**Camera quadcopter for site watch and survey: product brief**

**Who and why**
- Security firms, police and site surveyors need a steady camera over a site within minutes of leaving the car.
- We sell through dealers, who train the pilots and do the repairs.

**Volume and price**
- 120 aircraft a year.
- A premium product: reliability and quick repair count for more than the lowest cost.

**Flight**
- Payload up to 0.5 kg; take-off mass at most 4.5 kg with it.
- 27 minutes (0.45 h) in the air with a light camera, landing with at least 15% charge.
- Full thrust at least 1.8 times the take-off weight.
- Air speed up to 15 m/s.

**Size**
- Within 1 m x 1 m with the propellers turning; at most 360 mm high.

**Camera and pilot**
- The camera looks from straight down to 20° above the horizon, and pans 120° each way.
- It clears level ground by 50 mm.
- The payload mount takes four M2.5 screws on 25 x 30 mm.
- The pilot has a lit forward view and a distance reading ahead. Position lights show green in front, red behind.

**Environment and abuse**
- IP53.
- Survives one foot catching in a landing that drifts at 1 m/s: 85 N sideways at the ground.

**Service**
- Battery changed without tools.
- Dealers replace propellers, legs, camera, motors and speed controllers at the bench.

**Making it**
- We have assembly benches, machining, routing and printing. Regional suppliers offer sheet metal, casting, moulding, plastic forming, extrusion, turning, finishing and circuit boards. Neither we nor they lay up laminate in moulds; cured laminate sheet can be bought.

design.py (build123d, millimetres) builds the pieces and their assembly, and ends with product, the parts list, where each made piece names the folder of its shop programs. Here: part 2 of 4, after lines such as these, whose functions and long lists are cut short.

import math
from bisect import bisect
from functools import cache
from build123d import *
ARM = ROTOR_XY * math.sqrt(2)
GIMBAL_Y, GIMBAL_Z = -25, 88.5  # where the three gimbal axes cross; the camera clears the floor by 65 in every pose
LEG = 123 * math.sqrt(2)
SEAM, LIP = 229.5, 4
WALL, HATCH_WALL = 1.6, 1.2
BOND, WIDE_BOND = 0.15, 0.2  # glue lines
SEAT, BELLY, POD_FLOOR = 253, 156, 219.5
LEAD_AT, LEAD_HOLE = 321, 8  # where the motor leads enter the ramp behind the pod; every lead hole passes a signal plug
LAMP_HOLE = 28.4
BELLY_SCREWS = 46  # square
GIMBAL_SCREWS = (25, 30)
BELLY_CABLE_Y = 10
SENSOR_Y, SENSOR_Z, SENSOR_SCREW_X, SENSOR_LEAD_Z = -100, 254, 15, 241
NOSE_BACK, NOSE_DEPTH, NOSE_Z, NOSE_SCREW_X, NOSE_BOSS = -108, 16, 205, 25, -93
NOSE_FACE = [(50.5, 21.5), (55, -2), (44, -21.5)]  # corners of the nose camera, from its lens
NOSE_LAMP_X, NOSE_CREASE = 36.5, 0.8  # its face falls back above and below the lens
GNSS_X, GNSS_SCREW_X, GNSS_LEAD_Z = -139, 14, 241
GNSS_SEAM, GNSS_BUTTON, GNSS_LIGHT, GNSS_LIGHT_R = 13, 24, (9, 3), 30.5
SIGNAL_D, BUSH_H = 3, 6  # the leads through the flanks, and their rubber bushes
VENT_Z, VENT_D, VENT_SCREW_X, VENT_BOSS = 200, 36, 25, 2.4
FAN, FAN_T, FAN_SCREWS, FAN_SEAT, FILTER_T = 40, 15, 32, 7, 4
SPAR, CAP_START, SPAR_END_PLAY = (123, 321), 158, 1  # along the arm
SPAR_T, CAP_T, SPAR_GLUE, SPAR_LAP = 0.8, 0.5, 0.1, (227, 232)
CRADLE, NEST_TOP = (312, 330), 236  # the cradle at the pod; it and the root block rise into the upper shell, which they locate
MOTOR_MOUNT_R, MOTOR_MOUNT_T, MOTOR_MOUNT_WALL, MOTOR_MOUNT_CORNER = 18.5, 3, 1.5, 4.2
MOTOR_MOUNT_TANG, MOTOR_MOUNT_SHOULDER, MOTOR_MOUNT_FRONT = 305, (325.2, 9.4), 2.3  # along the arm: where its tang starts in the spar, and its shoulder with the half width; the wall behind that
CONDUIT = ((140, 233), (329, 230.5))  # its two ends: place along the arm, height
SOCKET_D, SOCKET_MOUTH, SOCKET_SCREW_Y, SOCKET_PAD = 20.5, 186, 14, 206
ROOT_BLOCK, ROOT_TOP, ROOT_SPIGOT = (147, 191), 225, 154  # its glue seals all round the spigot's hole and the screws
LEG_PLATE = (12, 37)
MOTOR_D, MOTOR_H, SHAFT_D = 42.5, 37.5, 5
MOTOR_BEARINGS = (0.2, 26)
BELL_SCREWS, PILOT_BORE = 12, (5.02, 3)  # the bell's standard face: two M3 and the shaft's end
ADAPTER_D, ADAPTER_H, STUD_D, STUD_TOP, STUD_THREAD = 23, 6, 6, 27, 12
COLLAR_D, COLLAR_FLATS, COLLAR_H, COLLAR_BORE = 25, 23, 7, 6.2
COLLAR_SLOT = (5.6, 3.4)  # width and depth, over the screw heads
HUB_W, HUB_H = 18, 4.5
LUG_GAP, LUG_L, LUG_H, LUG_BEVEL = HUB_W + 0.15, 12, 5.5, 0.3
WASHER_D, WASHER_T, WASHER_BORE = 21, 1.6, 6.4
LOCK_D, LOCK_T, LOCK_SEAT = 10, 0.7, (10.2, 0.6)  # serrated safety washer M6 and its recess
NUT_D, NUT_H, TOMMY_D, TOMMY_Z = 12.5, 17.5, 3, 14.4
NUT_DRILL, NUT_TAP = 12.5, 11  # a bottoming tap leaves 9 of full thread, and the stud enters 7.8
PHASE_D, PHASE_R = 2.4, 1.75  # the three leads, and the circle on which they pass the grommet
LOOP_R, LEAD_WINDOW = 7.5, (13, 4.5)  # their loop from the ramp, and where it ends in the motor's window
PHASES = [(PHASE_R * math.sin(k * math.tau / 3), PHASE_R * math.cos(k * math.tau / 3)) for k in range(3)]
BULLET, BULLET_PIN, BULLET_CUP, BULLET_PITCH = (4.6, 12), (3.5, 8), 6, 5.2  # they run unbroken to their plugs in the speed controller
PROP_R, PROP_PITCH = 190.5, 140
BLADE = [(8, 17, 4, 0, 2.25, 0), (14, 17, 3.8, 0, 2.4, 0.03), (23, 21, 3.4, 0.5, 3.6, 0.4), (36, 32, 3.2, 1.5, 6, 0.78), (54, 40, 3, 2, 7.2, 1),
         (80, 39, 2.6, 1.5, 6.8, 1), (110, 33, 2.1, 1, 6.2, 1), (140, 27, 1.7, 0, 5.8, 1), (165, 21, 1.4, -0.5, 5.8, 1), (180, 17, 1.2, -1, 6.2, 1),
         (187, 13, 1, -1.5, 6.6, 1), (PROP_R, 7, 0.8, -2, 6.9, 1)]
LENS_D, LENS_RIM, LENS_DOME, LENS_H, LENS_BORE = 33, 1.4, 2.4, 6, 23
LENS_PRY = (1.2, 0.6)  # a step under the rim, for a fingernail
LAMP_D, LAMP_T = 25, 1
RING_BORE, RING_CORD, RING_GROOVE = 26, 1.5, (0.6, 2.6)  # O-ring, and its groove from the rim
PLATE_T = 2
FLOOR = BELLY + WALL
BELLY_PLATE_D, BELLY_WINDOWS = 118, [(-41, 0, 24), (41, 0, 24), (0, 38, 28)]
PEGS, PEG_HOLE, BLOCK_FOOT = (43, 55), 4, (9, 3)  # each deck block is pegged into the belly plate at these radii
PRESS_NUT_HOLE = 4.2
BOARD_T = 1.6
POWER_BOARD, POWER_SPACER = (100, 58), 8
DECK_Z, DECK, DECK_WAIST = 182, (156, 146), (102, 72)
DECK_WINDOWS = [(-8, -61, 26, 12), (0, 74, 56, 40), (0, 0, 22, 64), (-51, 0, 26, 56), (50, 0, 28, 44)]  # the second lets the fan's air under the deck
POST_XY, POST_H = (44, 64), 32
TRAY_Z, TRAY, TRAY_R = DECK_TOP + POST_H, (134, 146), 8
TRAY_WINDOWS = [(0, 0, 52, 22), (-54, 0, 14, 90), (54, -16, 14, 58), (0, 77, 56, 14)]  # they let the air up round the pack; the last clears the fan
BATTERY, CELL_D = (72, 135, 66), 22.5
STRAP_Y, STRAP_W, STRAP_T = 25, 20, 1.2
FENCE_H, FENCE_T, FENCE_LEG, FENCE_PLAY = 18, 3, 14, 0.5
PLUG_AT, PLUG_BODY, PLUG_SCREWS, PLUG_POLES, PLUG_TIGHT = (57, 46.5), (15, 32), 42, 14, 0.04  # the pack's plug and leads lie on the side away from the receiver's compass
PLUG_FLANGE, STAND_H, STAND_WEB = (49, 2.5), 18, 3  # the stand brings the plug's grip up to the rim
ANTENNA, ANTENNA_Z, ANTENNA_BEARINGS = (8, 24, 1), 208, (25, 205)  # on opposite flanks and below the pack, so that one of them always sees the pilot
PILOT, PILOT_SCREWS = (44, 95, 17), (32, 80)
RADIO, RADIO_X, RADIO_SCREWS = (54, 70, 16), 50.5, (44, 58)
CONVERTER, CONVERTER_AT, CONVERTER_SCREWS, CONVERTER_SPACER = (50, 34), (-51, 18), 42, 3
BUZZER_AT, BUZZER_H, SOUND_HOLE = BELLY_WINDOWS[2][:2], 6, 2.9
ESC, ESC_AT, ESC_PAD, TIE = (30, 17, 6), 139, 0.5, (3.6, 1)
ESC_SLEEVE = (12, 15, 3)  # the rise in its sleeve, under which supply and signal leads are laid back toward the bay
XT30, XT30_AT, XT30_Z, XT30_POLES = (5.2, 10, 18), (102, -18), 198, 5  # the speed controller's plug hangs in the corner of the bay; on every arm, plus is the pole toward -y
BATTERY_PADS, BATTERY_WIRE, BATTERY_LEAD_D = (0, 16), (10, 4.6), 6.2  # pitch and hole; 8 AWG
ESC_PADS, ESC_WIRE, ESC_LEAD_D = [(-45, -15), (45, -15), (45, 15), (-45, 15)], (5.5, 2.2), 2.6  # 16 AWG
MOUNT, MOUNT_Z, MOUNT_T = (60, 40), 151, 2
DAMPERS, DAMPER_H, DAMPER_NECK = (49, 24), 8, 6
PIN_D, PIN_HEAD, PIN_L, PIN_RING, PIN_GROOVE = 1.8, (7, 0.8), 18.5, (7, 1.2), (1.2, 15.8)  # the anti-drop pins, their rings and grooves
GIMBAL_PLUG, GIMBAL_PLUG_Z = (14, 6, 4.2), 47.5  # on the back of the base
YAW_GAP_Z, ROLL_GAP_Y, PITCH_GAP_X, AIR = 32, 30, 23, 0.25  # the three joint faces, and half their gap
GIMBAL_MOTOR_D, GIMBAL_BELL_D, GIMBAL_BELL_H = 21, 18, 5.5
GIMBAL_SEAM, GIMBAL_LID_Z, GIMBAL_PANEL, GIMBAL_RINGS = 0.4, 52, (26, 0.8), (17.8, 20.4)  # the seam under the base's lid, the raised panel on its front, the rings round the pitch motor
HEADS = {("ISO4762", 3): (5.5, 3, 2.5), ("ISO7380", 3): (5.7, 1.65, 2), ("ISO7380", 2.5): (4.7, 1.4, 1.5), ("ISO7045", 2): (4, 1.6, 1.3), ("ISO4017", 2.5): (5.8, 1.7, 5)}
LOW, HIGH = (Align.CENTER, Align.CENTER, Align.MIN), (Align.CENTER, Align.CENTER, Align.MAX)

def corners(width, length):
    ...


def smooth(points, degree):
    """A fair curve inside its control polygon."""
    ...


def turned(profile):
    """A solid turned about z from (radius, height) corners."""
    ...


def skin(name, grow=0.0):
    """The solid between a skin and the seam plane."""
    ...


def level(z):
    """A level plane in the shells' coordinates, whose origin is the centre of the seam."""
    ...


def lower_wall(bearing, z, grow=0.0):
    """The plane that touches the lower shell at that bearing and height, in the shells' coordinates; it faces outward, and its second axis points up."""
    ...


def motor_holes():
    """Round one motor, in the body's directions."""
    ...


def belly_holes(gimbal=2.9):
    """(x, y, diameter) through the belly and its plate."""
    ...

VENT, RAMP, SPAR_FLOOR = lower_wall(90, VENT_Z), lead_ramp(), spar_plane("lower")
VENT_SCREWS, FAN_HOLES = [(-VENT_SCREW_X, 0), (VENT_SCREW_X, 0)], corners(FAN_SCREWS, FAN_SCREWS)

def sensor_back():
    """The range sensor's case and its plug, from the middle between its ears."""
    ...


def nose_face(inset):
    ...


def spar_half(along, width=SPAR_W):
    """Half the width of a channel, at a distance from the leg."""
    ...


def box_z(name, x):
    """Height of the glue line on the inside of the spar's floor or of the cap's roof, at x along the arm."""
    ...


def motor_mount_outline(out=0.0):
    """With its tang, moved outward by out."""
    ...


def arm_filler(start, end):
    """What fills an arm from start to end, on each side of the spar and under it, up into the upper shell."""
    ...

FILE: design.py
def make_pod_cradle():
    """Ties the tip of the spar to both shells at the pod, and locates the motor mount by its shoulders"""
    with BuildPart() as part:
        add(arm_filler(*CRADLE))
        with BuildSketch(level(box_z("lower", SPAR[1]) - BOND)):
            add(motor_mount_outline(BOND))
        extrude(amount=20, mode=Mode.SUBTRACT)
    return part.part


def make_leg_plate():
    """Lies across the spar on the root block, with the nuts for the leg's screws"""
    with BuildPart() as part:
        with BuildSketch():
            RectangleRounded(*LEG_PLATE, 2)
            with GridLocations(0, 2 * SOCKET_SCREW_Y, 1, 2):
                Circle(PRESS_NUT_HOLE / 2, mode=Mode.SUBTRACT)
        extrude(amount=PLATE_T)
    return part.part


def make_belly_plate():
    """Backs the payload mount and locates the deck blocks; the belly screws locate it while its glue sets"""
    with BuildPart() as part:
        with BuildSketch():
            Circle(BELLY_PLATE_D / 2)
            with Locations((0, BELLY_CABLE_Y)):
                Circle(7, mode=Mode.SUBTRACT)
            with Locations(*(Vector(post).normalized() * r for post in POSTS for r in PEGS)):
                Circle(PEG_HOLE / 2, mode=Mode.SUBTRACT)
            for x, y, d in belly_holes(PRESS_NUT_HOLE) + BELLY_WINDOWS:
                with Locations((x, y)):
                    Circle(d / 2, mode=Mode.SUBTRACT)
        extrude(amount=PLATE_T)
    return part.part


def make_deck_block():
    """One of four that stand on the belly and carry the equipment deck; the pegs in its foot give it place and the foot itself its height"""
    with BuildPart() as part:
        with Locations((math.hypot(*POST_XY), 0, DECK_Z - SEAM)):
            Cone(10, 5.5, DECK_Z - BELLY, align=HIGH)
            Cylinder(2, 7, align=HIGH, mode=Mode.SUBTRACT)
        add(skin("lower", -WALL - BOND).rotate(Axis.Z, -math.degrees(math.atan2(POST_XY[1], POST_XY[0]))), mode=Mode.INTERSECT)
        with BuildSketch(level(FLOOR + PLATE_T)):
            SlotArc(Edge.make_line((PEGS[0], 0), (math.hypot(*POST_XY) - BLOCK_FOOT[0], 0)), BLOCK_FOOT[0])
        extrude(amount=BLOCK_FOOT[1])
        with Locations(*((r, 0, FLOOR + PLATE_T - SEAM) for r in PEGS)):
            Cylinder(PEG_HOLE / 2 - 0.1, PLATE_T - 0.3, align=HIGH)
        chamfer(part.edges().filter_by(GeomType.CIRCLE).group_by(Axis.Z)[0], 0.3)
    return part.part


POSTS = corners(2 * POST_XY[0], 2 * POST_XY[1])
PILOT_HOLES = corners(*PILOT_SCREWS)
RADIO_HOLES = [(RADIO_X + x, y) for x, y in corners(*RADIO_SCREWS)]
CONVERTER_HOLES = [(CONVERTER_AT[0] + x, y) for x, y in corners(CONVERTER_SCREWS, 2 * CONVERTER_AT[1])]
PLUG_HOLES = [(PLUG_AT[0], PLUG_AT[1] + k * PLUG_SCREWS / 2) for k in (-1, 1)]
ANTENNAS = [lower_wall(bearing, ANTENNA_Z, -WALL - BOND) for bearing in ANTENNA_BEARINGS]


def make_deck():
    """Carries autopilot, radio and converters; the harness rises past its cut-away corners"""
    with BuildPart() as part:
        with BuildSketch() as sketch:
            Rectangle(DECK[0], DECK_WAIST[1])
            Rectangle(DECK_WAIST[0], DECK[1])
            fillet(sketch.vertices(), 4)
            for x, y, w, h in DECK_WINDOWS:
                with Locations((x, y)):
                    RectangleRounded(w, h, 4, mode=Mode.SUBTRACT)
            with Locations(*POSTS):
                Circle(1.9, mode=Mode.SUBTRACT)
            with Locations(*PILOT_HOLES, *RADIO_HOLES, *CONVERTER_HOLES):
                Circle(1.45, mode=Mode.SUBTRACT)
        extrude(amount=PLATE_T)
    return part.part


def make_tray():
    """Carries the battery. No lead is tied to it: the leads of the battery's socket slide out of an open notch, and the tray lifts off the sockets of autopilot and radio"""
    with BuildPart() as part:
        with BuildSketch():
            RectangleRounded(*TRAY, TRAY_R)
            for x, y, w, h in TRAY_WINDOWS:
                with Locations((x, y)):
                    RectangleRounded(w, h, 6, mode=Mode.SUBTRACT)
            with GridLocations(BATTERY[0] + STRAP_T, 2 * STRAP_Y, 2, 2):
                SlotCenterToCenter(STRAP_W + 1, 4, rotation=90, mode=Mode.SUBTRACT)
            with Locations((PLUG_AT[0] + PLUG_BODY[0] / 2, PLUG_AT[1])):
                RectangleRounded(2 * PLUG_BODY[0] + 0.4, PLUG_BODY[1] + 0.4, 2, mode=Mode.SUBTRACT)
            for spots, d in ((POSTS, 3.8), (PLUG_HOLES, PRESS_NUT_HOLE)):
                with Locations(*spots):
                    Circle(d / 2, mode=Mode.SUBTRACT)
        extrude(amount=PLATE_T)
    return part.part


def make_socket_stand():
    """Raises the battery's socket, whose screws pass it; its web closes the tray's notch"""
    with BuildPart() as part:
        with BuildSketch():
            with Locations((-STAND_WEB / 2, 0)):
                RectangleRounded(PLUG_BODY[0] + STAND_WEB, PLUG_FLANGE[0], 3)
            with Locations((PLUG_BODY[0] / 2, 0)):
                RectangleRounded(2 * PLUG_BODY[0] + 0.4, PLUG_BODY[1] + 0.4, 2, mode=Mode.SUBTRACT)
            with GridLocations(0, PLUG_SCREWS, 1, 2):
                Circle(1.45, mode=Mode.SUBTRACT)
        extrude(amount=STAND_H)
    return part.part


def make_battery_fence():
    """Cups one end of the battery; the tray's screws pass its ears"""
    width, end = BATTERY[0] + 2 * FENCE_PLAY, BATTERY[1] / 2 + FENCE_PLAY
    with BuildPart() as part:
        with BuildSketch():
            with Locations((0, end - FENCE_LEG)):
                Rectangle(width + 2 * FENCE_T, FENCE_LEG + FENCE_T, align=(Align.CENTER, Align.MIN))
        extrude(amount=FENCE_H)
        with BuildSketch():
            with Locations((0, POST_XY[1])):
                SlotCenterToCenter(2 * POST_XY[0], 10)
                with GridLocations(2 * POST_XY[0], 0, 2, 1):
                    Circle(1.7, mode=Mode.SUBTRACT)
        extrude(amount=PLATE_T)
        Box(width, 2 * end, FENCE_H, align=LOW, mode=Mode.SUBTRACT)
        with BuildSketch(Plane.XY.offset(FENCE_H)):  # lead-in
            Rectangle(width + 2, 2 * end + 2)
        extrude(amount=-3, taper=20, mode=Mode.SUBTRACT)
    return part.part


def make_gimbal_plate():
    """It comes off with the payload: a thin spanner reaches its hexagon screws from the side, over the gimbal's base."""
    with BuildPart() as part:
        with BuildSketch():
            RectangleRounded(*MOUNT, 4)
            Circle(8, mode=Mode.SUBTRACT)
            with Locations(*corners(*DAMPERS)):
                Circle(DAMPER_NECK / 2, mode=Mode.SUBTRACT)
            with Locations(*corners(*GIMBAL_SCREWS)):
                Circle(1.45, mode=Mode.SUBTRACT)
        extrude(amount=MOUNT_T)
    return part.part


# ---------------------------------------------------------------- Propeller clamp and lamps
def make_prop_adapter():
    """Centred by the motor's shaft end and screwed to the bell; its M6 stud takes the propeller, and is left-handed on the clockwise rotors."""
    r, stud, bore, depth = ADAPTER_D / 2, STUD_D / 2, PILOT_BORE[0] / 2, PILOT_BORE[1]
    with BuildPart() as part:
        add(turned([(0, depth), (bore, depth), (bore, 0.3), (bore + 0.3, 0), (r - 0.4, 0), (r, 0.4), (r, ADAPTER_H - 0.4), (r - 0.4, ADAPTER_H),
                    (stud, ADAPTER_H), (stud, STUD_TOP - 0.7), (stud - 0.7, STUD_TOP), (0, STUD_TOP)]))
        with GridLocations(BELL_SCREWS, 0, 2, 1):
            Cylinder(1.7, ADAPTER_H, align=LOW, mode=Mode.SUBTRACT)
    return part.part


def make_prop_collar():
    """Keyed on the adapter's screw heads; its two lugs hold hub and washer by their flats, so that no torque reaches the nut."""
    half = LUG_GAP / 2
    with BuildPart() as part:
        with BuildSketch():
            Circle(COLLAR_D / 2)
            Rectangle(2 * COLLAR_D, COLLAR_FLATS, mode=Mode.INTERSECT)
        extrude(amount=COLLAR_H + LUG_H)
        with BuildSketch(Plane.YZ.shift_origin((0, 0, COLLAR_H))):
            Polygon((-half, 0), (half, 0), (half, LUG_H - LUG_BEVEL), (half + LUG_BEVEL, LUG_H), (-half - LUG_BEVEL, LUG_H), (-half, LUG_H - LUG_BEVEL), align=None)
        extrude(amount=COLLAR_D, both=True, mode=Mode.SUBTRACT)
        with Locations((0, 0, COLLAR_H)), GridLocations(COLLAR_D, 0, 2, 1):
            Box(COLLAR_D - LUG_L, COLLAR_D, LUG_H, align=LOW, mode=Mode.SUBTRACT)
        Cylinder(COLLAR_BORE / 2, COLLAR_H, align=LOW, mode=Mode.SUBTRACT)
        with BuildSketch():
            SlotCenterToCenter(BELL_SCREWS, COLLAR_SLOT[0])
        extrude(amount=COLLAR_SLOT[1], mode=Mode.SUBTRACT)
    return part.part


def make_prop_washer():
    """Keyed between the collar's lugs, so that the serrated washer locks the nut to the rotor."""
    with BuildPart() as part:
        with BuildSketch():
            Circle(WASHER_D / 2)
            Rectangle(2 * WASHER_D, HUB_W - 0.1, mode=Mode.INTERSECT)
        extrude(amount=WASHER_T)
        with Locations((0, 0, WASHER_T)):
            CounterBoreHole(WASHER_BORE / 2, LOCK_SEAT[0] / 2, LOCK_SEAT[1])
    return part.part


NUT_SHOULDER, NUT_TIP = (NUT_D / 2, 3), 2.8  # where the ogive starts; the radius of its tip


def nut_ogive():
    """Radius of the nut's flank, and the point where it runs into the tip."""
    r, z = NUT_SHOULDER
    rise = NUT_H - NUT_TIP - z
    radius = (rise**2 + r**2 - NUT_TIP**2) / (2 * (r - NUT_TIP))
    return radius, ((radius - r) * NUT_TIP / (radius - NUT_TIP), z + rise * radius / (radius - NUT_TIP))


def make_prop_nut():
    """Tightened to 2.5 N m by a hardened 3 mm bar."""
    radius, blend = nut_ogive()
    with BuildPart() as part:
        with BuildSketch(Plane.XZ):
            with BuildLine():
                Polyline((0, NUT_H), (0, NUT_DRILL), (2.5, NUT_DRILL), (2.5, NUT_TAP), (STUD_D / 2, NUT_TAP), (STUD_D / 2, 0), (NUT_D / 2, 0), NUT_SHOULDER)
                RadiusArc(NUT_SHOULDER, blend, -radius)
                RadiusArc(blend, (0, NUT_H), -NUT_TIP)
            make_face()
        revolve(axis=Axis.Z)
        with Locations((0, 0, TOMMY_Z)):
            Cylinder(TOMMY_D / 2, NUT_D, rotation=(90, 0, 0), mode=Mode.SUBTRACT)
    return part.part


LENS_R = ((LENS_D / 2) ** 2 + (LENS_DOME - LENS_RIM) ** 2) / (2 * (LENS_DOME - LENS_RIM))

def make_lens():
    """An O-ring behind the pod's floor draws its rim home; lifted out by the step under its rim, it lays open the motor's screws and leads. The lamp board lies in its mouth."""
    spigot, seat, land = LAMP_HOLE / 2 - 0.1, LAMP_D / 2 + 0.1, LENS_D / 2 - LENS_PRY[0]
    with BuildPart() as part:
        with BuildSketch(Plane.XZ):
            with BuildLine():
                Polyline((0, -LENS_DOME), (0, 0), (LENS_BORE / 2, 0), (LENS_BORE / 2, LENS_H - LAMP_T), (seat, LENS_H - LAMP_T), (seat, LENS_H), (spigot - 0.4, LENS_H),
                         (spigot, LENS_H - 0.4), (spigot, RING_GROOVE[1]), (RING_BORE / 2, RING_GROOVE[1]), (RING_BORE / 2, RING_GROOVE[0]), (spigot, RING_GROOVE[0]), (spigot, 0),
                         (land, 0), (land, -LENS_PRY[1]), (LENS_D / 2, -LENS_PRY[1]), (LENS_D / 2, -LENS_RIM))
                RadiusArc((LENS_D / 2, -LENS_RIM), (0, -LENS_DOME), LENS_R)
            make_face()
        revolve(axis=Axis.Z)
    return part.part


# ---------------------------------------------------------------- Boards
def make_lamp_board():
    with BuildPart() as part:
        Cylinder(LAMP_D / 2, LAMP_T, align=LOW)
    return part.part


def make_power_board():
    with BuildPart() as part:
        with BuildSketch():
            RectangleRounded(*POWER_BOARD, 3)
            with Locations(*corners(BELLY_SCREWS, BELLY_SCREWS)):
                Circle(1.6, mode=Mode.SUBTRACT)
            with Locations(BATTERY_PADS), GridLocations(BATTERY_WIRE[0], 0, 2, 1):
                Circle(BATTERY_WIRE[1] / 2, mode=Mode.SUBTRACT)
            with Locations(*ESC_PADS), GridLocations(0, ESC_WIRE[0], 1, 2):
                Circle(ESC_WIRE[1] / 2, mode=Mode.SUBTRACT)
        extrude(amount=BOARD_T)
    return part.part


def make_converter_board():
    with BuildPart() as part:
        with BuildSketch():
            RectangleRounded(*CONVERTER, 3)
            with GridLocations(CONVERTER_SCREWS, 0, 2, 1):
                Circle(1.35, mode=Mode.SUBTRACT)
        extrude(amount=BOARD_T)
    return part.part


# ---------------------------------------------------------------- Bought: rotor drive
def make_motor_base():
    r = MOTOR_D / 2
    with BuildPart() as part:
        add(turned([(6.5, 0), (r - 1.8, 0), (r, 6.5), (r, 9.5), (r - 1.5, 9.5), (r - 2.5, 5), (8, 5), (8, 30), (6.5, 30), (6.5, MOTOR_BEARINGS[1]), (5.7, MOTOR_BEARINGS[1]),
                    (5.7, MOTOR_BEARINGS[0] + 4), (6.5, MOTOR_BEARINGS[0] + 4)]))
        with Locations(*motor_holes()):
            Cylinder(1.5, 5, align=LOW, mode=Mode.SUBTRACT)
        for k in range(4):  # cooling windows; the leads leave by the one toward the body
            with BuildSketch(Plane.YZ.rotated((0, 0, 45 + 90 * k)).offset(13)):
                with Locations((0, 5.2)):
                    RectangleRounded(15, 6, 2)
            extrude(amount=10, mode=Mode.SUBTRACT)
    return part.part


def wound_core(bore, yoke, outer, high, slots, coil):
    """A laminated core standing on z = 0, with a coil round each tooth."""
    shoe = outer - coil * 0.6
    with BuildPart() as part:
        with BuildSketch():
            Circle(outer)
            Circle(shoe, mode=Mode.SUBTRACT)
            with PolarLocations(outer, slots, 180 / slots):
                Rectangle(3 * coil, coil, mode=Mode.SUBTRACT)
            with PolarLocations((yoke + shoe) / 2, slots):
                Rectangle(shoe - yoke + coil / 2, coil)
            Circle(yoke)
            Circle(bore, mode=Mode.SUBTRACT)
        extrude(amount=high)
        for k in range(slots):
            with BuildSketch(Plane.YZ.rotated((0, 0, 360 * k / slots)).offset(yoke + coil / 8)):
                with Locations((0, high / 2)):
                    SlotOverall(high + 2 * coil, 1.9 * yoke * math.tan(math.pi / slots), rotation=90)
            extrude(amount=shoe - yoke - coil / 2)
    return part.part


def make_motor_stator():
    """Twelve slots"""
    with BuildPart() as part:
        with Locations((0, 0, 13)):
            add(wound_core(8, 10.5, 17.5, 15, 12, 2))
    return part.part


def make_motor_bell():
    r = MOTOR_D / 2
    with BuildPart() as part:
        add(turned([(r - 1.4, 10), (r, 10), (r, 30), (r - 1, 35.5), (r - 3.2, MOTOR_H), (SHAFT_D / 2, MOTOR_H), (SHAFT_D / 2, 30), (3.6, 30), (4.5, 33), (r - 3, 33), (r - 1.4, 30)]))
        with BuildSketch(Plane.XY.offset(13)):  # fourteen magnets
            Circle(r - 1.3)
            Circle(17.9, mode=Mode.SUBTRACT)
            with PolarLocations(r - 3, 14):
                Rectangle(5, 1.6, mode=Mode.SUBTRACT)
        extrude(amount=15)
        for k in range(6):
            with BuildSketch(Plane.YZ.rotated((0, 0, 60 * k)).offset(14)):
                with Locations((0, 32.8)):
                    RectangleRounded(13, 5, 2)
            extrude(amount=10, mode=Mode.SUBTRACT)
        with Locations((0, 0, MOTOR_H)), GridLocations(BELL_SCREWS, 0, 2, 1):
            Cylinder(1.5, 4.5, align=HIGH, mode=Mode.SUBTRACT)
    return part.part


def make_motor_shaft():
    r, clip = SHAFT_D / 2, MOTOR_BEARINGS[0]
    with BuildPart() as part:
        add(turned([(0, clip - 1.3), (r - 0.2, clip - 1.3), (r, clip - 1.1), (r, clip - 0.75), (2, clip - 0.75), (2, clip), (r, clip), (r, MOTOR_H + 2.2), (r - 0.3, MOTOR_H + 2.5), (0, MOTOR_H + 2.5)]))
    return part.part


def make_ring(bore, outer, high):
    """A bearing ring, spacer, insert or washer."""
    with BuildPart() as part:
        Cylinder(outer / 2, high, align=LOW)
        Cylinder(bore / 2, high, align=LOW, mode=Mode.SUBTRACT)
    return part.part


def make_shaft_clip():
    with BuildPart() as part:
        with BuildSketch():
            Circle(4.5)
            Circle(2, mode=Mode.SUBTRACT)
            Polygon((0, -1.7), (5, -1.7), (5, 1.7), (0, 1.7), align=None, mode=Mode.SUBTRACT)
        extrude(amount=0.7)
    return part.part


def make_propeller(hand):
    """15 x 5.5 inches; hand 1 turns anticlockwise as seen from above."""
    foil = [(0.5, 0), (0.5, 0.35), (0.25, 0.75), (-0.2, 0.55), (-0.5, 0.15), (-0.5, 0), (-0.5, -0.15), (-0.2, -0.22), (0.25, -0.42), (0.5, -0.25)]
    sections = []
    for radius, chord, thick, lead, rise, share in BLADE:
        angle = share * math.degrees(math.atan(PROP_PITCH / (2 * math.pi * radius)))
        points = [Vector(radius, c * chord, (t - 0.13) * thick).rotate(Axis.X, angle) + Vector(0, lead, rise) for c, t in foil]
        sections.append(Wire([smooth([(p.X, p.Y * hand, p.Z) for p in half], 3) for half in (points[:6], points[5:] + points[:1])]))
    blade = Solid.make_loft(sections)
    with BuildPart() as part:
        with BuildSketch():
            Circle(11.5)
            Rectangle(30, HUB_W, mode=Mode.INTERSECT)
        extrude(amount=HUB_H)
        with PolarLocations(0, 2):
            add(blade)
        Cylinder(STUD_D / 2 + 0.05, HUB_H, align=LOW, mode=Mode.SUBTRACT)
    return part.part


def make_esc():
    """A board on its heat spreader, with three bullet sockets toward the bay and its capacitor at the far end"""
    with BuildPart() as part:
        Box(*ESC, align=LOW)
        fillet(part.edges().filter_by(Axis.X), 1.5)
        with Locations((ESC_SLEEVE[0] / 6, 0, ESC[2])):
            Box(*ESC_SLEEVE, align=LOW)
        with Locations((ESC[0] / 2 - 3.5, 0, ESC[2] + 2.5)):
            Cylinder(3.15, 12, rotation=(90, 0, 0))
        with BuildSketch(Plane.YZ.offset(-ESC[0] / 2)):
            with Locations((0, ESC[2] / 2)), GridLocations(BULLET_PITCH, 0, 3, 1):
                Circle(BULLET_PIN[0] / 2)
        extrude(amount=BULLET_PIN[1] + 0.5, mode=Mode.SUBTRACT)
    return part.part


def make_thermal_pad():
    with BuildPart() as part:
        Box(ESC[0], ESC[1] - 2, ESC_PAD, align=LOW)
    return part.part


def make_cable_tie():
    """Drawn tight round a speed controller and the spar, whose underside is z = 0"""
    half, top = spar_half(ESC_AT - LEG - TIE[0] / 2), SPAR_T + ESC_PAD + ESC[2] + ESC_SLEEVE[2]
    knee, wide = top - ESC_SLEEVE[2] - 2, ESC_SLEEVE[1] / 2
    loop = [(-half, 0), (half, 0), (half, knee), (wide, top), (-wide, top), (-half, knee)]
    with BuildPart() as part:
        with BuildSketch(Plane.YZ):
            Polygon(*loop, align=None)
            offset(amount=TIE[1])
            Polygon(*loop, align=None, mode=Mode.SUBTRACT)
        extrude(amount=TIE[0] / 2, both=True)
        with Locations((0, 0, top + TIE[1] / 2)):
            Box(TIE[0] + 2, 6, 4, align=LOW)
    return part.part


# ---------------------------------------------------------------- Bought: avionics and supply
def nose_lamp_opening():
    """Twelve ribs of the housing stand in the reflector's rim."""
    with BuildSketch() as sketch:
        Circle(10)
        with PolarLocations(10, 12, 15):
            Rectangle(2.4, 0.8, mode=Mode.SUBTRACT)
    return sketch.sketch


def make_nose_camera():
    """Its back lies in the plane y = 0, with the lens on the y axis."""
    face = Plane.XZ.offset(NOSE_DEPTH)
    with BuildPart() as part:
        with BuildSketch(Plane.XZ):
            add(nose_face(0))
        extrude(amount=NOSE_DEPTH)
        fillet(part.faces().sort_by(Axis.Y)[0].edges(), 1.2)
        with BuildSketch(Plane.YZ):
            Polygon((-NOSE_DEPTH, 0), (NOSE_CREASE - NOSE_DEPTH, NOSE_FACE[0][1]), (-NOSE_DEPTH - 1, NOSE_FACE[0][1]), align=None)
            mirror(about=Plane.XZ)
        extrude(amount=NOSE_FACE[1][0], both=True, mode=Mode.SUBTRACT)
        with BuildSketch(face) as bezels:
            Polygon((22, 12.5), (47.5, 17), (51.5, -2), (42.5, -17), (22, -10.5), align=None)
            fillet(bezels.vertices(), 3)
            mirror(about=Plane.YZ)
        extrude(amount=-1, mode=Mode.SUBTRACT)
        with BuildSketch(face):
            with GridLocations(2 * NOSE_LAMP_X, 0, 2, 1):
                add(nose_lamp_opening())
        extrude(amount=-4, mode=Mode.SUBTRACT)
        with Locations(face):
            Cone(8.5, 7, 1.2, align=LOW)
            Cylinder(8.5, NOSE_CREASE, align=HIGH)
            with Locations((0, 0, 1.2)):
                Cylinder(4, 2.2, align=HIGH, mode=Mode.SUBTRACT)
        with BuildSketch(Plane.XZ):
            with GridLocations(2 * NOSE_SCREW_X, 0, 2, 1):
                Circle(1.5)
        extrude(amount=6, mode=Mode.SUBTRACT)
    return part.part


def make_nose_lamp():
    """A dished reflector with three emitters."""
    with BuildPart() as part:
        add(turned([(0, 0), (10, 0), (10, 3.4), (9.2, 3.4), (7.5, 1.2), (0, 1.2)]))
        extrude(nose_lamp_opening(), amount=4, mode=Mode.INTERSECT)
        with Locations((0, 0, 1.2)), PolarLocations(4, 3):
            Box(3.5, 3.5, 1, align=LOW)
    return part.part


def make_glass(d):
    """The front element of a lens."""
    with BuildPart() as part:
        with BuildSketch(Plane.XZ):
            with BuildLine():
                Polyline((0, 1.6), (0, 0), (d / 2, 0), (d / 2, 1))
                TangentArc((0, 1.6), (d / 2, 1), tangent=(1, 0))
            make_face()
        revolve(axis=Axis.Z)
    return part.part


def make_range_sensor():
    """Its back lies in the plane y = 0, with its two ears on the x axis."""
    with BuildPart() as part:
        case, plug = sensor_back()
        with BuildSketch(Plane.XZ):
            add(case)
        extrude(amount=11)
        fillet(part.faces().sort_by(Axis.Y)[0].edges(), 1)
        with BuildSketch(Plane.XZ):
            add(plug)
        extrude(amount=8)
        with BuildSketch(Plane.XZ):
            SlotCenterToCenter(2 * SENSOR_SCREW_X, 5.5)
            with GridLocations(2 * SENSOR_SCREW_X, 0, 2, 1):
                Circle(1.1, mode=Mode.SUBTRACT)
        extrude(amount=2)
        with BuildSketch(Plane.XZ.offset(11)):
            with GridLocations(10.5, 0, 2, 1):
                Circle(4)
        extrude(amount=-2, mode=Mode.SUBTRACT)
    return part.part


def gnss_case():
    with BuildPart() as part:
        with BuildSketch(Plane.XZ) as profile:
            Polygon((0, 0), (27, 0), (27, 3), (24, 7), (34, 8), (34, 16.5), (26, 18.5), (0, 19), align=None)
            fillet(profile.vertices().group_by(Axis.X)[-1], 1.5)
        revolve(axis=Axis.Z)
    return part.part


def make_gnss_light():
    """One of the two status lights, which shine through the receiver's rim, up and down."""
    with BuildPart() as part:
        with BuildSketch(Plane.XY.offset(5)):
            with Locations((GNSS_LIGHT_R, 0)):
                SlotOverall(*GNSS_LIGHT, rotation=90)
        extrude(amount=15)
        add(gnss_case(), mode=Mode.INTERSECT)
    return part.part


def make_gnss():
    """A case with a seam round its rim, and the safety button in its lid."""
    with BuildPart() as part:
        add(gnss_case())
        with BuildSketch(Plane.XY.offset(5)):
            with GridLocations(2 * GNSS_LIGHT_R, 0, 2, 1):
                SlotOverall(*GNSS_LIGHT, rotation=90)
        extrude(amount=15, mode=Mode.SUBTRACT)
        with Locations((0, 0, GNSS_SEAM)):
            add(make_ring(67, 70, 0.5), mode=Mode.SUBTRACT)
        with Locations((0, 0, 18)):
            add(make_ring(GNSS_BUTTON, GNSS_BUTTON + 1.2, 2), mode=Mode.SUBTRACT)
        with GridLocations(2 * GNSS_SCREW_X, 0, 2, 1):
            Cylinder(1.25, 5, align=LOW, mode=Mode.SUBTRACT)
    return part.part


def make_autopilot():
    """The carrier with its rows of sockets, and the cube"""
    with BuildPart() as part:
        Box(*PILOT, align=LOW)
        with Locations((0, 0, PILOT[2])):
            Box(38, 38, 13, align=LOW)
        fillet(part.edges().filter_by(Axis.Z), 3)
        with Locations((0, 0, PILOT[2])), GridLocations(0, 68, 1, 2), GridLocations(12, 8, 3, 3):
            Box(9, 4.3, 4, align=HIGH, mode=Mode.SUBTRACT)
        with Locations(*PILOT_HOLES):
            Cylinder(1.25, 6, align=LOW, mode=Mode.SUBTRACT)
    return part.part


def make_radio():
    """A finned case with a fan in its lid"""
    with BuildPart() as part:
        Box(*RADIO, align=LOW)
        fillet(part.edges().filter_by(Axis.Z), 3)
        with Locations((0, 0, RADIO[2])):
            with GridLocations(4, 0, 11, 1):
                Box(2, RADIO[1], 3, align=HIGH, mode=Mode.SUBTRACT)
            Cylinder(13, 5, align=HIGH, mode=Mode.SUBTRACT)
            Cylinder(5.5, 5, align=HIGH)
        with Locations(*corners(*RADIO_SCREWS)):
            Cylinder(1.25, 6, align=LOW, mode=Mode.SUBTRACT)
    return part.part


def make_antenna():
    """A printed dipole with its adhesive back on z = 0"""
    with BuildPart() as part:
        Box(*ANTENNA, align=HIGH)
        fillet(part.edges().filter_by(Axis.Z), 1)
    return part.part


def make_fan():
    """Its inlet face is z = 0"""
    with BuildPart() as part:
        with BuildSketch():
            RectangleRounded(FAN, FAN, 3)
            Circle(FAN / 2 - 1, mode=Mode.SUBTRACT)
            with Locations(*FAN_HOLES):
                Circle(1.7, mode=Mode.SUBTRACT)
        extrude(amount=-FAN_T)
        with BuildSketch(Plane.XY.offset(-FAN_T)):
            Rectangle(FAN - 1, 2)
            Rectangle(2, FAN - 1)
        extrude(amount=1.2)
        with Locations((0, 0, -1)):
            Cylinder(9, FAN_T - 1, align=HIGH)
        with Locations((0, 0, -4.8)), PolarLocations(13, 7):
            Box(10, 8, 0.8, rotation=(45, 0, 0))
    return part.part


def make_filter():
    with BuildPart() as part:
        Cylinder(VENT_D / 2 + 0.25, FILTER_T, align=HIGH)
    return part.part


def make_buzzer():
    with BuildPart() as part:
        add(turned([(0, 0), (9, 0), (9, BUZZER_H - 0.5), (8.5, BUZZER_H), (1.2, BUZZER_H), (1.2, 4), (0, 4)]))
    return part.part


def make_battery():
    """Eighteen 21700 cells in a sleeve, six in series"""
    width, length, high = BATTERY
    with BuildPart() as part:
        with BuildSketch(Plane.YZ):
            with Locations((0, high / 2)):
                Rectangle(length - 4, high - CELL_D)
                Rectangle(length - CELL_D, high - 4)
                with GridLocations((length - CELL_D) / 5, (high - CELL_D) / 2, 6, 3):
                    Circle(CELL_D / 2)
        extrude(amount=width / 2 - 2, both=True)
        with BuildSketch(Plane.YZ.offset(width / 2 - 2)):
            with Locations((0, high / 2)):
                RectangleRounded(length, high, CELL_D / 2 - 1)
        end = extrude(amount=2)
        mirror(end, Plane.YZ)
    return part.part


def make_strap():
    """A hook-and-loop strap round battery and tray"""
    high = BATTERY[2] + PLATE_T
    with BuildPart() as part:
        with BuildSketch(Plane.XZ):
            with Locations((0, high / 2)):
                RectangleRounded(BATTERY[0] + 2 * STRAP_T, high + 2 * STRAP_T, STRAP_T)
                Rectangle(BATTERY[0], high, mode=Mode.SUBTRACT)
        extrude(amount=STRAP_W / 2, both=True)
    return part.part


def make_battery_socket():
    """AS150U panel socket"""
    with BuildPart() as part:
        with BuildSketch(Plane.XY.offset(-10)):
            RectangleRounded(*PLUG_BODY, 2)
        extrude(amount=20)
        with BuildSketch():
            RectangleRounded(PLUG_BODY[0], PLUG_FLANGE[0], 3)
            with GridLocations(0, PLUG_SCREWS, 1, 2):
                Circle(1.45, mode=Mode.SUBTRACT)
        extrude(amount=PLUG_FLANGE[1])
        with BuildSketch(Plane.XY.offset(10)):
            RectangleRounded(PLUG_BODY[0] - 2.5, PLUG_BODY[1] - 2.5, 1.5)
        extrude(amount=-9, mode=Mode.SUBTRACT)
    return part.part


def make_battery_plug():
    """AS150U anti-spark plug"""
    with BuildPart() as part:
        with BuildSketch():
            RectangleRounded(*PLUG_BODY, 2)
        extrude(amount=14)
        with BuildSketch():
            RectangleRounded(PLUG_BODY[0] - 2.5 + PLUG_TIGHT, PLUG_BODY[1] - 2.5 + PLUG_TIGHT, 1.5)
        extrude(amount=-8.5)
    return part.part


def make_supply_connector():
    """A mated XT30 pair, keyed by its bevelled side"""
    with BuildPart() as part:
        with BuildSketch() as section:
            Rectangle(*XT30[:2])
            chamfer(section.vertices().group_by(Axis.Y)[0], XT30[0] / 4)
        extrude(amount=XT30[2] / 2, both=True)
        with GridLocations(0, XT30_POLES, 1, 2), Locations((0, 0, -XT30[2] / 2), (0, 0, XT30[2] / 2)):
            Cylinder(1.3, 2 * BULLET_CUP, mode=Mode.SUBTRACT)
    return part.part


def make_grommet():
    """Its groove takes the shell, whose outer face lies at z = 0."""
    with BuildPart() as part:
        add(turned([(3, -WALL - 1.2), (4.7, -WALL - 1.2), (5.2, -WALL), (LEAD_HOLE / 2, -WALL), (LEAD_HOLE / 2, 0), (5.2, 0), (4.7, 1.2), (3, 1.2)]))
    return part.part


def make_motor_grommet():
    """A blind grommet, pierced for each lead, which it seals and grips. Its groove squeezes the shell."""
    groove, inside, outside = LEAD_HOLE / 2 + 0.2, 0.2 - WALL, -0.2
    with BuildPart() as part:
        add(turned([(0, -WALL - 1.2), (4.7, -WALL - 1.2), (5.2, inside), (groove, inside), (groove, outside), (5.2, outside), (4.7, 1.2), (0, 1.2)]))
        with Locations(*((-up, across) for across, up in PHASES)):
            Cylinder(PHASE_D / 2 - 0.1, 10, mode=Mode.SUBTRACT)
    return part.part


def make_bush():
    """A slit rubber bush that seals and grips a lead in its hole"""
    bore, r = SIGNAL_D / 2 - 0.1, LEAD_HOLE / 2 + 0.3
    with BuildPart() as part:
        add(turned([(bore, 0), (r, 0), (r, BUSH_H - 1), (r - 0.6, BUSH_H), (bore, BUSH_H)]))
    return part.part


def make_bullet():
    """A sprung 3.5 mm bullet plug with its sleeved solder cup; its shoulder is the origin"""
    (sleeve, back), pin, long = BULLET, (BULLET_PIN[0] + PLUG_TIGHT) / 2, BULLET_PIN[1]
    with BuildPart() as part:
        add(turned([(0, BULLET_CUP - back), (PHASE_D / 2, BULLET_CUP - back), (PHASE_D / 2, -back), (sleeve / 2 - 0.6, -back), (sleeve / 2, 0.6 - back), (sleeve / 2, 0),
                    (pin, 0), (pin, long - 0.6), (pin - 0.6, long), (0, long)]))
    return part.part


# ---------------------------------------------------------------- Bought: gimbal camera, built about the crossing of its axes
YAW_FACE = Plane.XY.offset(YAW_GAP_Z)  # each joint's z points to its stator
ROLL_FACE = Plane((0, ROLL_GAP_Y, 0), x_dir=(1, 0, 0), z_dir=(0, 1, 0))
PITCH_FACE = Plane((PITCH_GAP_X, 0, 0), x_dir=(0, 1, 0), z_dir=(1, 0, 0))
IDLER_FACE = Plane((-PITCH_GAP_X, 0, 0), x_dir=(0, 1, 0), z_dir=(-1, 0, 0))
EAR_TOP = MOUNT_Z - DAMPER_H - GIMBAL_Z
BASE_FLOOR = 39.5
GIMBAL_BEARINGS = (0.5, -3.5)


def stator_seat():
    return turned([(0, -1), (8.5, -1), (8.5, AIR + 0.8), (4.25, AIR + 0.8), (4.25, 2.5), (3, 2.5), (3, 4.7), (0, 4.7)])


def bell_seat():
    return turned([(0, 1), (GIMBAL_BELL_D / 2, 1), (GIMBAL_BELL_D / 2, -GIMBAL_BELL_H), (3, -GIMBAL_BELL_H), (3, -7.3), (0, -7.3)])


def make_gimbal_base():
    with BuildPart() as part:
        with BuildSketch(Plane.XY.offset(BASE_FLOOR - 2)):
            RectangleRounded(41, 41, 4)
        extrude(amount=EAR_TOP + 5 - BASE_FLOOR)
        fillet(part.faces().sort_by(Axis.Z)[0].edges(), 1.5)
        with BuildSketch(Plane.XZ.offset(20.5)):
            with Locations((0, BASE_FLOOR)):
                RectangleRounded(GIMBAL_PANEL[0], GIMBAL_LID_Z - BASE_FLOOR - 1, 2, align=(Align.CENTER, Align.MIN))
        extrude(amount=GIMBAL_PANEL[1], taper=45)
        with BuildSketch(Plane.XY.offset(GIMBAL_LID_Z)):
            Rectangle(50, 50)
            RectangleRounded(41 - 2 * GIMBAL_SEAM, 41 - 2 * GIMBAL_SEAM, 4 - GIMBAL_SEAM, mode=Mode.SUBTRACT)
        extrude(amount=-GIMBAL_SEAM, mode=Mode.SUBTRACT)
        with BuildSketch(Plane.XY.offset(EAR_TOP)):
            with GridLocations(0, DAMPERS[1], 1, 2):
                SlotCenterToCenter(DAMPERS[0], 10)
            with Locations(*corners(*DAMPERS)):
                Circle(DAMPER_NECK / 2, mode=Mode.SUBTRACT)
        extrude(amount=-MOUNT_T)
        with Locations(*((x, y, EAR_TOP) for x, y in corners(*DAMPERS))):
            Cylinder(5.5, 4, align=LOW, mode=Mode.SUBTRACT)
        with Locations(YAW_FACE):
            add(turned([(0, AIR), (GIMBAL_MOTOR_D / 2, AIR), (GIMBAL_MOTOR_D / 2, 4), (14, BASE_FLOOR - 2 - YAW_GAP_Z), (0, BASE_FLOOR - 2 - YAW_GAP_Z)]))
            add(stator_seat(), mode=Mode.SUBTRACT)
            Cylinder(3, BASE_FLOOR - YAW_GAP_Z, align=LOW, mode=Mode.SUBTRACT)
        with Locations((0, 0, BASE_FLOOR)):
            Box(35, 36, EAR_TOP + 1.5 - BASE_FLOOR, align=LOW, mode=Mode.SUBTRACT)  # the controller's room
        with BuildSketch(Plane.XZ.offset(20.5)):
            with Locations((0, BASE_FLOOR + 2.5)):
                SlotOverall(9, 3)
        extrude(amount=1.5, both=True, mode=Mode.SUBTRACT)
        with Locations((0, 20.5, GIMBAL_PLUG_Z)):  # the socket for supply, control and video
            Box(GIMBAL_PLUG[0] + 2, 4, GIMBAL_PLUG[2] + 2)
            with Locations((0, GIMBAL_PLUG[1] / 2 - 1.5, 0)):
                Box(*GIMBAL_PLUG, mode=Mode.SUBTRACT)
    return part.part


def make_gimbal_plug():
    """A latching plug whose tip is the origin"""
    with BuildPart() as part:
        Box(GIMBAL_PLUG[0] + PLUG_TIGHT, GIMBAL_PLUG[1], GIMBAL_PLUG[2] + PLUG_TIGHT, align=(Align.CENTER, Align.MIN, Align.CENTER))
        chamfer(part.faces().sort_by(Axis.Y)[0].edges(), 0.3)
    return part.part


def make_gimbal_board():
    with BuildPart() as part:
        Box(35, 34, 1.2, align=LOW)
        with Locations((0, 0, 1.2)), Locations((0, 6), (-9, -8), (9, -8)):
            Box(10, 10, 1.2, align=LOW)
    return part.part


def make_yaw_arm():
    top, back = YAW_GAP_Z - AIR, ROLL_GAP_Y + 7
    with BuildPart() as part:
        with BuildSketch(Plane.YZ) as side:
            Polygon((0, top - 8), (back - 5, top - 8), (back - 5, 0), (back, 0), (back, top - 3), (0, top - 3), align=None)
            fillet(side.vertices().group_by(Axis.Y)[-1].sort_by(Axis.X)[-1], 10)
            fillet(side.vertices().filter_by(lambda v: abs(v.X - back + 5) + abs(v.Y - top + 8) < 0.1), 5)
        extrude(amount=5, both=True)
        with Locations(YAW_FACE.offset(-AIR)):
            Cylinder(GIMBAL_MOTOR_D / 2, 8, align=HIGH)
        with Locations(ROLL_FACE.offset(AIR)):
            Cylinder(GIMBAL_MOTOR_D / 2, 7 - AIR, align=LOW)
        with Locations(YAW_FACE):
            add(bell_seat(), mode=Mode.SUBTRACT)
        with Locations(ROLL_FACE):
            add(stator_seat(), mode=Mode.SUBTRACT)
        with BuildSketch(Plane.YZ):  # the ribbon's way
            with BuildLine():
                FilletPolyline((0, top - 5.8), (back - 2.4, top - 5.8), (back - 2.4, -1), radius=7.5)
            trace(line_width=2.6)
        extrude(amount=2.5, both=True, mode=Mode.SUBTRACT)
    return part.part


def make_roll_yoke():
    side, back = PITCH_GAP_X + 3.6, ROLL_GAP_Y - 5.6
    with BuildPart() as part:
        with BuildSketch():
            with BuildLine():
                FilletPolyline((-side, 0), (-side, back), (side, back), (side, 0), radius=10)
            trace(line_width=4.6)
        extrude(amount=4.5, both=True)
        with Locations(ROLL_FACE.offset(-AIR)):
            Cylinder(GIMBAL_MOTOR_D / 2, 8, align=HIGH)
        with Locations(PITCH_FACE, IDLER_FACE):
            add(turned([(0, AIR), (10, AIR), (10, 5), (9, 6), (0, 6)]))
        with Locations(ROLL_FACE):
            add(bell_seat(), mode=Mode.SUBTRACT)
        with Locations(PITCH_FACE):
            add(stator_seat(), mode=Mode.SUBTRACT)
        with Locations(IDLER_FACE):
            Cylinder(3.5, 5, mode=Mode.SUBTRACT)
        with BuildSketch():  # the ribbon's way
            with BuildLine():
                FilletPolyline((0, back - 0.3), (side + 0.3, back - 0.3), (side + 0.3, -1), radius=10)
            trace(line_width=2.2)
        extrude(amount=2.5, both=True, mode=Mode.SUBTRACT)
    return part.part


def make_gimbal_camera():
    ahead = Plane.XZ
    with BuildPart() as part:
        Box(33, 27, 38)
        fillet(part.edges(), 7)
        Cylinder(10, 2 * (PITCH_GAP_X - AIR), rotation=(0, 90, 0))
        with Locations(*(Plane.YZ.offset(x) for x in GIMBAL_RINGS)):
            add(make_ring(20 - 2 * GIMBAL_SEAM, 22, GIMBAL_SEAM), mode=Mode.SUBTRACT)
        with Locations(ahead):
            add(turned([(0, 8), (14, 8), (14, 14), (12, 18.5), (8, 19), (7.5, 22), (5, 22), (5, 20), (0, 20)]))
        with Locations(IDLER_FACE):
            Cylinder(2, 5)
        with Locations(PITCH_FACE):
            add(bell_seat(), mode=Mode.SUBTRACT)
            Cylinder(1.5, 12, align=HIGH, mode=Mode.SUBTRACT)
        Box(24, 16, 24, mode=Mode.SUBTRACT)  # the room of image sensor and gyroscope
    return part.part


def make_camera_module():
    """Sensor board and lens barrel"""
    with BuildPart() as part:
        with Locations((0, 4, 0)):
            Box(24, 1.2, 22)
        with Locations(Plane.XZ.offset(-3.4)):
            Cylinder(7, 11.4, align=LOW)
    return part.part


def make_gimbal_stator():
    """Nine slots round the bearing tube"""
    with BuildPart() as part:
        add(make_ring(7, 8.5, 6).moved(Pos(0, 0, -3.5)))
        with Locations((0, 0, -3.2)):
            add(wound_core(4, 4.6, 7.1, 2.2, 9, 0.7))
    return part.part


def make_gimbal_rotor():
    """Bell, magnet ring and hollow shaft"""
    r = GIMBAL_BELL_D / 2
    with BuildPart() as part:
        add(turned([(1.3, -GIMBAL_BELL_H), (r, -GIMBAL_BELL_H), (r, -AIR), (r - 0.6, -AIR), (r - 0.6, -0.8), (7.4, -0.8), (7.4, -3.4), (r - 0.6, -3.4), (r - 0.6, -4.5), (2.4, -4.5), (2.4, -3.5),
                    (2, -3.5), (2, 2.5), (2.4, 2.5), (2.4, 3), (1.3, 3)]))
    return part.part


def make_damper():
    """A hollow rubber ball with a neck and a flange at each end; z = 0 is its middle."""
    half, neck = DAMPER_H / 2, DAMPER_NECK / 2
    with BuildPart() as part:
        with BuildSketch(Plane.XZ):
            with BuildLine():
                Polyline((1.5, 0), (1.5, half + MOUNT_T + 1.2), (3.4, half + MOUNT_T + 1.2), (3.9, half + MOUNT_T), (neck, half + MOUNT_T), (neck, half), (3.9, half))
                TangentArc((5, 0), (3.9, half), tangent=(0, 1))
                Line((5, 0), (1.5, 0))
            make_face()
            mirror(about=Plane.XZ)
        revolve(axis=Axis.Z)
    return part.part


def make_drop_pin():
    """Hangs slack through a damper, and with its ring catches the payload if the rubber lets go"""
    r, (root, depth) = PIN_D / 2, PIN_GROOVE
    with BuildPart() as part:
        add(turned([(0, -PIN_L), (root / 2, -PIN_L), (r, -depth - PIN_RING[1] - 0.3), (r, -depth - PIN_RING[1]), (root / 2, -depth - PIN_RING[1]), (root / 2, -depth), (r, -depth),
                    (r, 0), (PIN_HEAD[0] / 2, 0), (PIN_HEAD[0] / 2, PIN_HEAD[1]), (0, PIN_HEAD[1])]))
    return part.part


# ---------------------------------------------------------------- Bought: standard parts
def make_hexagon_screw(d, length):
    across, high, key = HEADS["ISO4017", d]
    with BuildPart() as part:
        with BuildSketch():
            RegularPolygon(key / 2, 6, major_radius=False)
        extrude(amount=high)
        add(turned([(0, -length), (d * 0.38, -length), (d / 2, d * 0.12 - length), (d / 2, 0), (0, 0)]))
    return part.part


def make_screw(standard, d, length):
    across, high, key = HEADS[standard, d]
    with BuildPart() as part:
        with BuildSketch(Plane.XZ):
            with BuildLine():
                Polyline((key * 0.6, high), (0, high), (0, -length), (d * 0.38, -length), (d / 2, d * 0.12 - length), (d / 2, 0), (across / 2, 0), (across / 2, high * (0.9 if standard == "ISO4762" else 0.2)))
                if standard == "ISO4762":
                    Polyline((across / 2, high * 0.9), (across / 2 - 0.25, high), (key * 0.6, high))
                else:
                    SagittaArc((across / 2, high * 0.2), (key * 0.6, high), -high * 0.15)
            make_face()
        revolve(axis=Axis.Z)
        with BuildSketch(Plane.XY.offset(high)):
            RegularPolygon(key / 2, 6, major_radius=False)
        extrude(amount=-high * 0.55, mode=Mode.SUBTRACT)
    return part.part


def make_nut(d, flats, high, collar=0.0):
    with BuildPart() as part:
        with BuildSketch():
            RegularPolygon(flats / 2, 6, major_radius=False)
        extrude(amount=high)
        if collar:
            Cylinder(flats / 2 - 0.2, high + collar, align=LOW)
        Cylinder(d / 2, high + collar, align=LOW, mode=Mode.SUBTRACT)
    return part.part

def make_press_nut(d):
    with BuildPart() as part:
        add(turned([(d / 2, -0.9), (PRESS_NUT_HOLE / 2, -0.9), (PRESS_NUT_HOLE / 2, 0), (3.15, 0), (3.15, 1.5), (d / 2, 1.5)]))
    return part.part


def make_o_ring():
    with BuildPart() as part:
        Torus((RING_BORE + RING_CORD) / 2, RING_CORD / 2)
    return part.part


def make_insert(d, length):
    with BuildPart() as part:
        Cylinder(d / 2 + 0.5, length, align=HIGH)
        Cylinder(d / 2, length, align=HIGH, mode=Mode.SUBTRACT)
    return part.part


def make_post():
    """Hexagon standoff, M3 male and female"""
    with BuildPart() as part:
        with BuildSketch():
            RegularPolygon(2.75, 6, major_radius=False)
        extrude(amount=POST_H)
        Cylinder(1.5, 6, align=HIGH)
        with Locations((0, 0, POST_H)):
            Cylinder(1.5, 8, align=HIGH, mode=Mode.SUBTRACT)
    return part.part


# ---------------------------------------------------------------- Harness
def lead(d, colour, way, bodies=()):
    """A cable along the corners of way, each rounded as widely as its legs allow, or by a fourth number; bodies names what carries each corner."""
    spots, bodies = [Vector(*p[:3]) for p in way], bodies or ["frame"] * len(way)
    through = [(bodies[0], spots[0], (spots[1] - spots[0]).normalized())]
    for k in range(1, len(way) - 1):
        come, go = spots[k] - spots[k - 1], spots[k + 1] - spots[k]
        reach = min(come.length * (0.9 if k == 1 else 0.47), go.length * (0.9 if k == len(way) - 2 else 0.47), 25)
        reach = way[k][3] if len(way[k]) > 3 else reach
        through += [(bodies[k], spots[k] - come.normalized() * reach, come.normalized()), (bodies[k], spots[k] + go.normalized() * reach, go.normalized())]
    through.append((bodies[-1], spots[-1], (spots[-1] - spots[-2]).normalized()))
    return {"d": d, "finish": f"{colour} rubber", "through": [[body, [round(v, 2) for v in at], [round(v, 3) for v in heading]] for body, at, heading in through]}


def pair(d, way, first, last):
    """A red and a black wire side by side along way; first and last lead from the middle of each plug to its red pole."""
    spots, across = [Vector(*p[:3]) for p in way], Vector(first).normalized() * (d / 2 + 0.05)
    steps = [Vector(first)]
    for before, here, after in zip(spots, spots[1:], spots[2:]):
        come, go = (here - before).normalized(), (after - here).normalized()
        mitre = come + go
        steps.append(across - come * across.dot(mitre) / come.dot(mitre))
        across -= mitre * 2 * across.dot(mitre) / mitre.dot(mitre)
    steps.append(Vector(last))
    return [lead(d, colour, [(*(spot + step * k), *p[3:]) for spot, step, p in zip(spots, steps, way)]) for k, colour in ((1, "red"), (-1, "black"))]


def placed(place, way):
    return [(*(place * Pos(*p[:3])).position, *p[3:]) for p in way]


def on_esc(x, y, z):
    """A point of the speed controller, from the middle of its underside; with one arm along x."""
    return tuple(SPAR_FLOOR.from_local_coords((ESC_AT - LEG + x, y, SPAR_T + ESC_PAD + z)) + Vector(0, 0, SEAM))


def through_conduit(across, up):
    """From the bay's end to the pod's, off the conduit's middle."""
    return [(x, across, CONDUIT[end][1] + up) for x, end in ((ROOT_BLOCK[1] + 15, 0), (MOTOR_MOUNT_TANG - 20, 1))]


def phase_way(across, up):
    """A motor's lead, with one arm along x: from its plug up into the conduit, round in the pod, square through the grommet in the ramp, and round into the motor's window."""
    hole, turn, side = RAMP.from_local_coords((-up, across, 0)) + Vector(0, 0, SEAM), 75, round(across / PHASES[1][0])
    reach = LOOP_R * math.tan(math.radians(turn / 2))
    first = hole + RAMP.z_dir * (reach + 1.5)
    second = first + RAMP.z_dir.rotate(Axis.Y, turn) * (2 * reach + 0.6)
    plug, spread, low = -ESC[0] / 2 - BULLET[1], side * (PHASE_D + 0.3), CONDUIT[1][1] + up
    bend, inside = on_esc(plug - LOOP_R - 1, side * BULLET_PITCH, ESC[2] / 2), hole - RAMP.z_dir * 7
    high, back = SEAT - WALL - MOTOR_MOUNT_T - 0.4, ARM - 9
    return [on_esc(plug + BULLET_CUP, side * BULLET_PITCH, ESC[2] / 2), (*bend, LOOP_R + 0.6), (bend[0], spread, CONDUIT[0][1] + up, LOOP_R), (CONDUIT[0][0] - 8, across, CONDUIT[0][1] + up, 5),
            *through_conduit(across, up), (CONDUIT[1][0] + 3, across, low, 2.5), (back, spread, CONDUIT[1][1] - 1, LOOP_R + 0.5), (back, spread, high, LOOP_R + 2.9), (*inside, 4.2),
            (*first, reach), (second.X, 2 * across, second.Z, reach), (ARM - LEAD_WINDOW[0], 2 * across, SEAT + LEAD_WINDOW[1])]
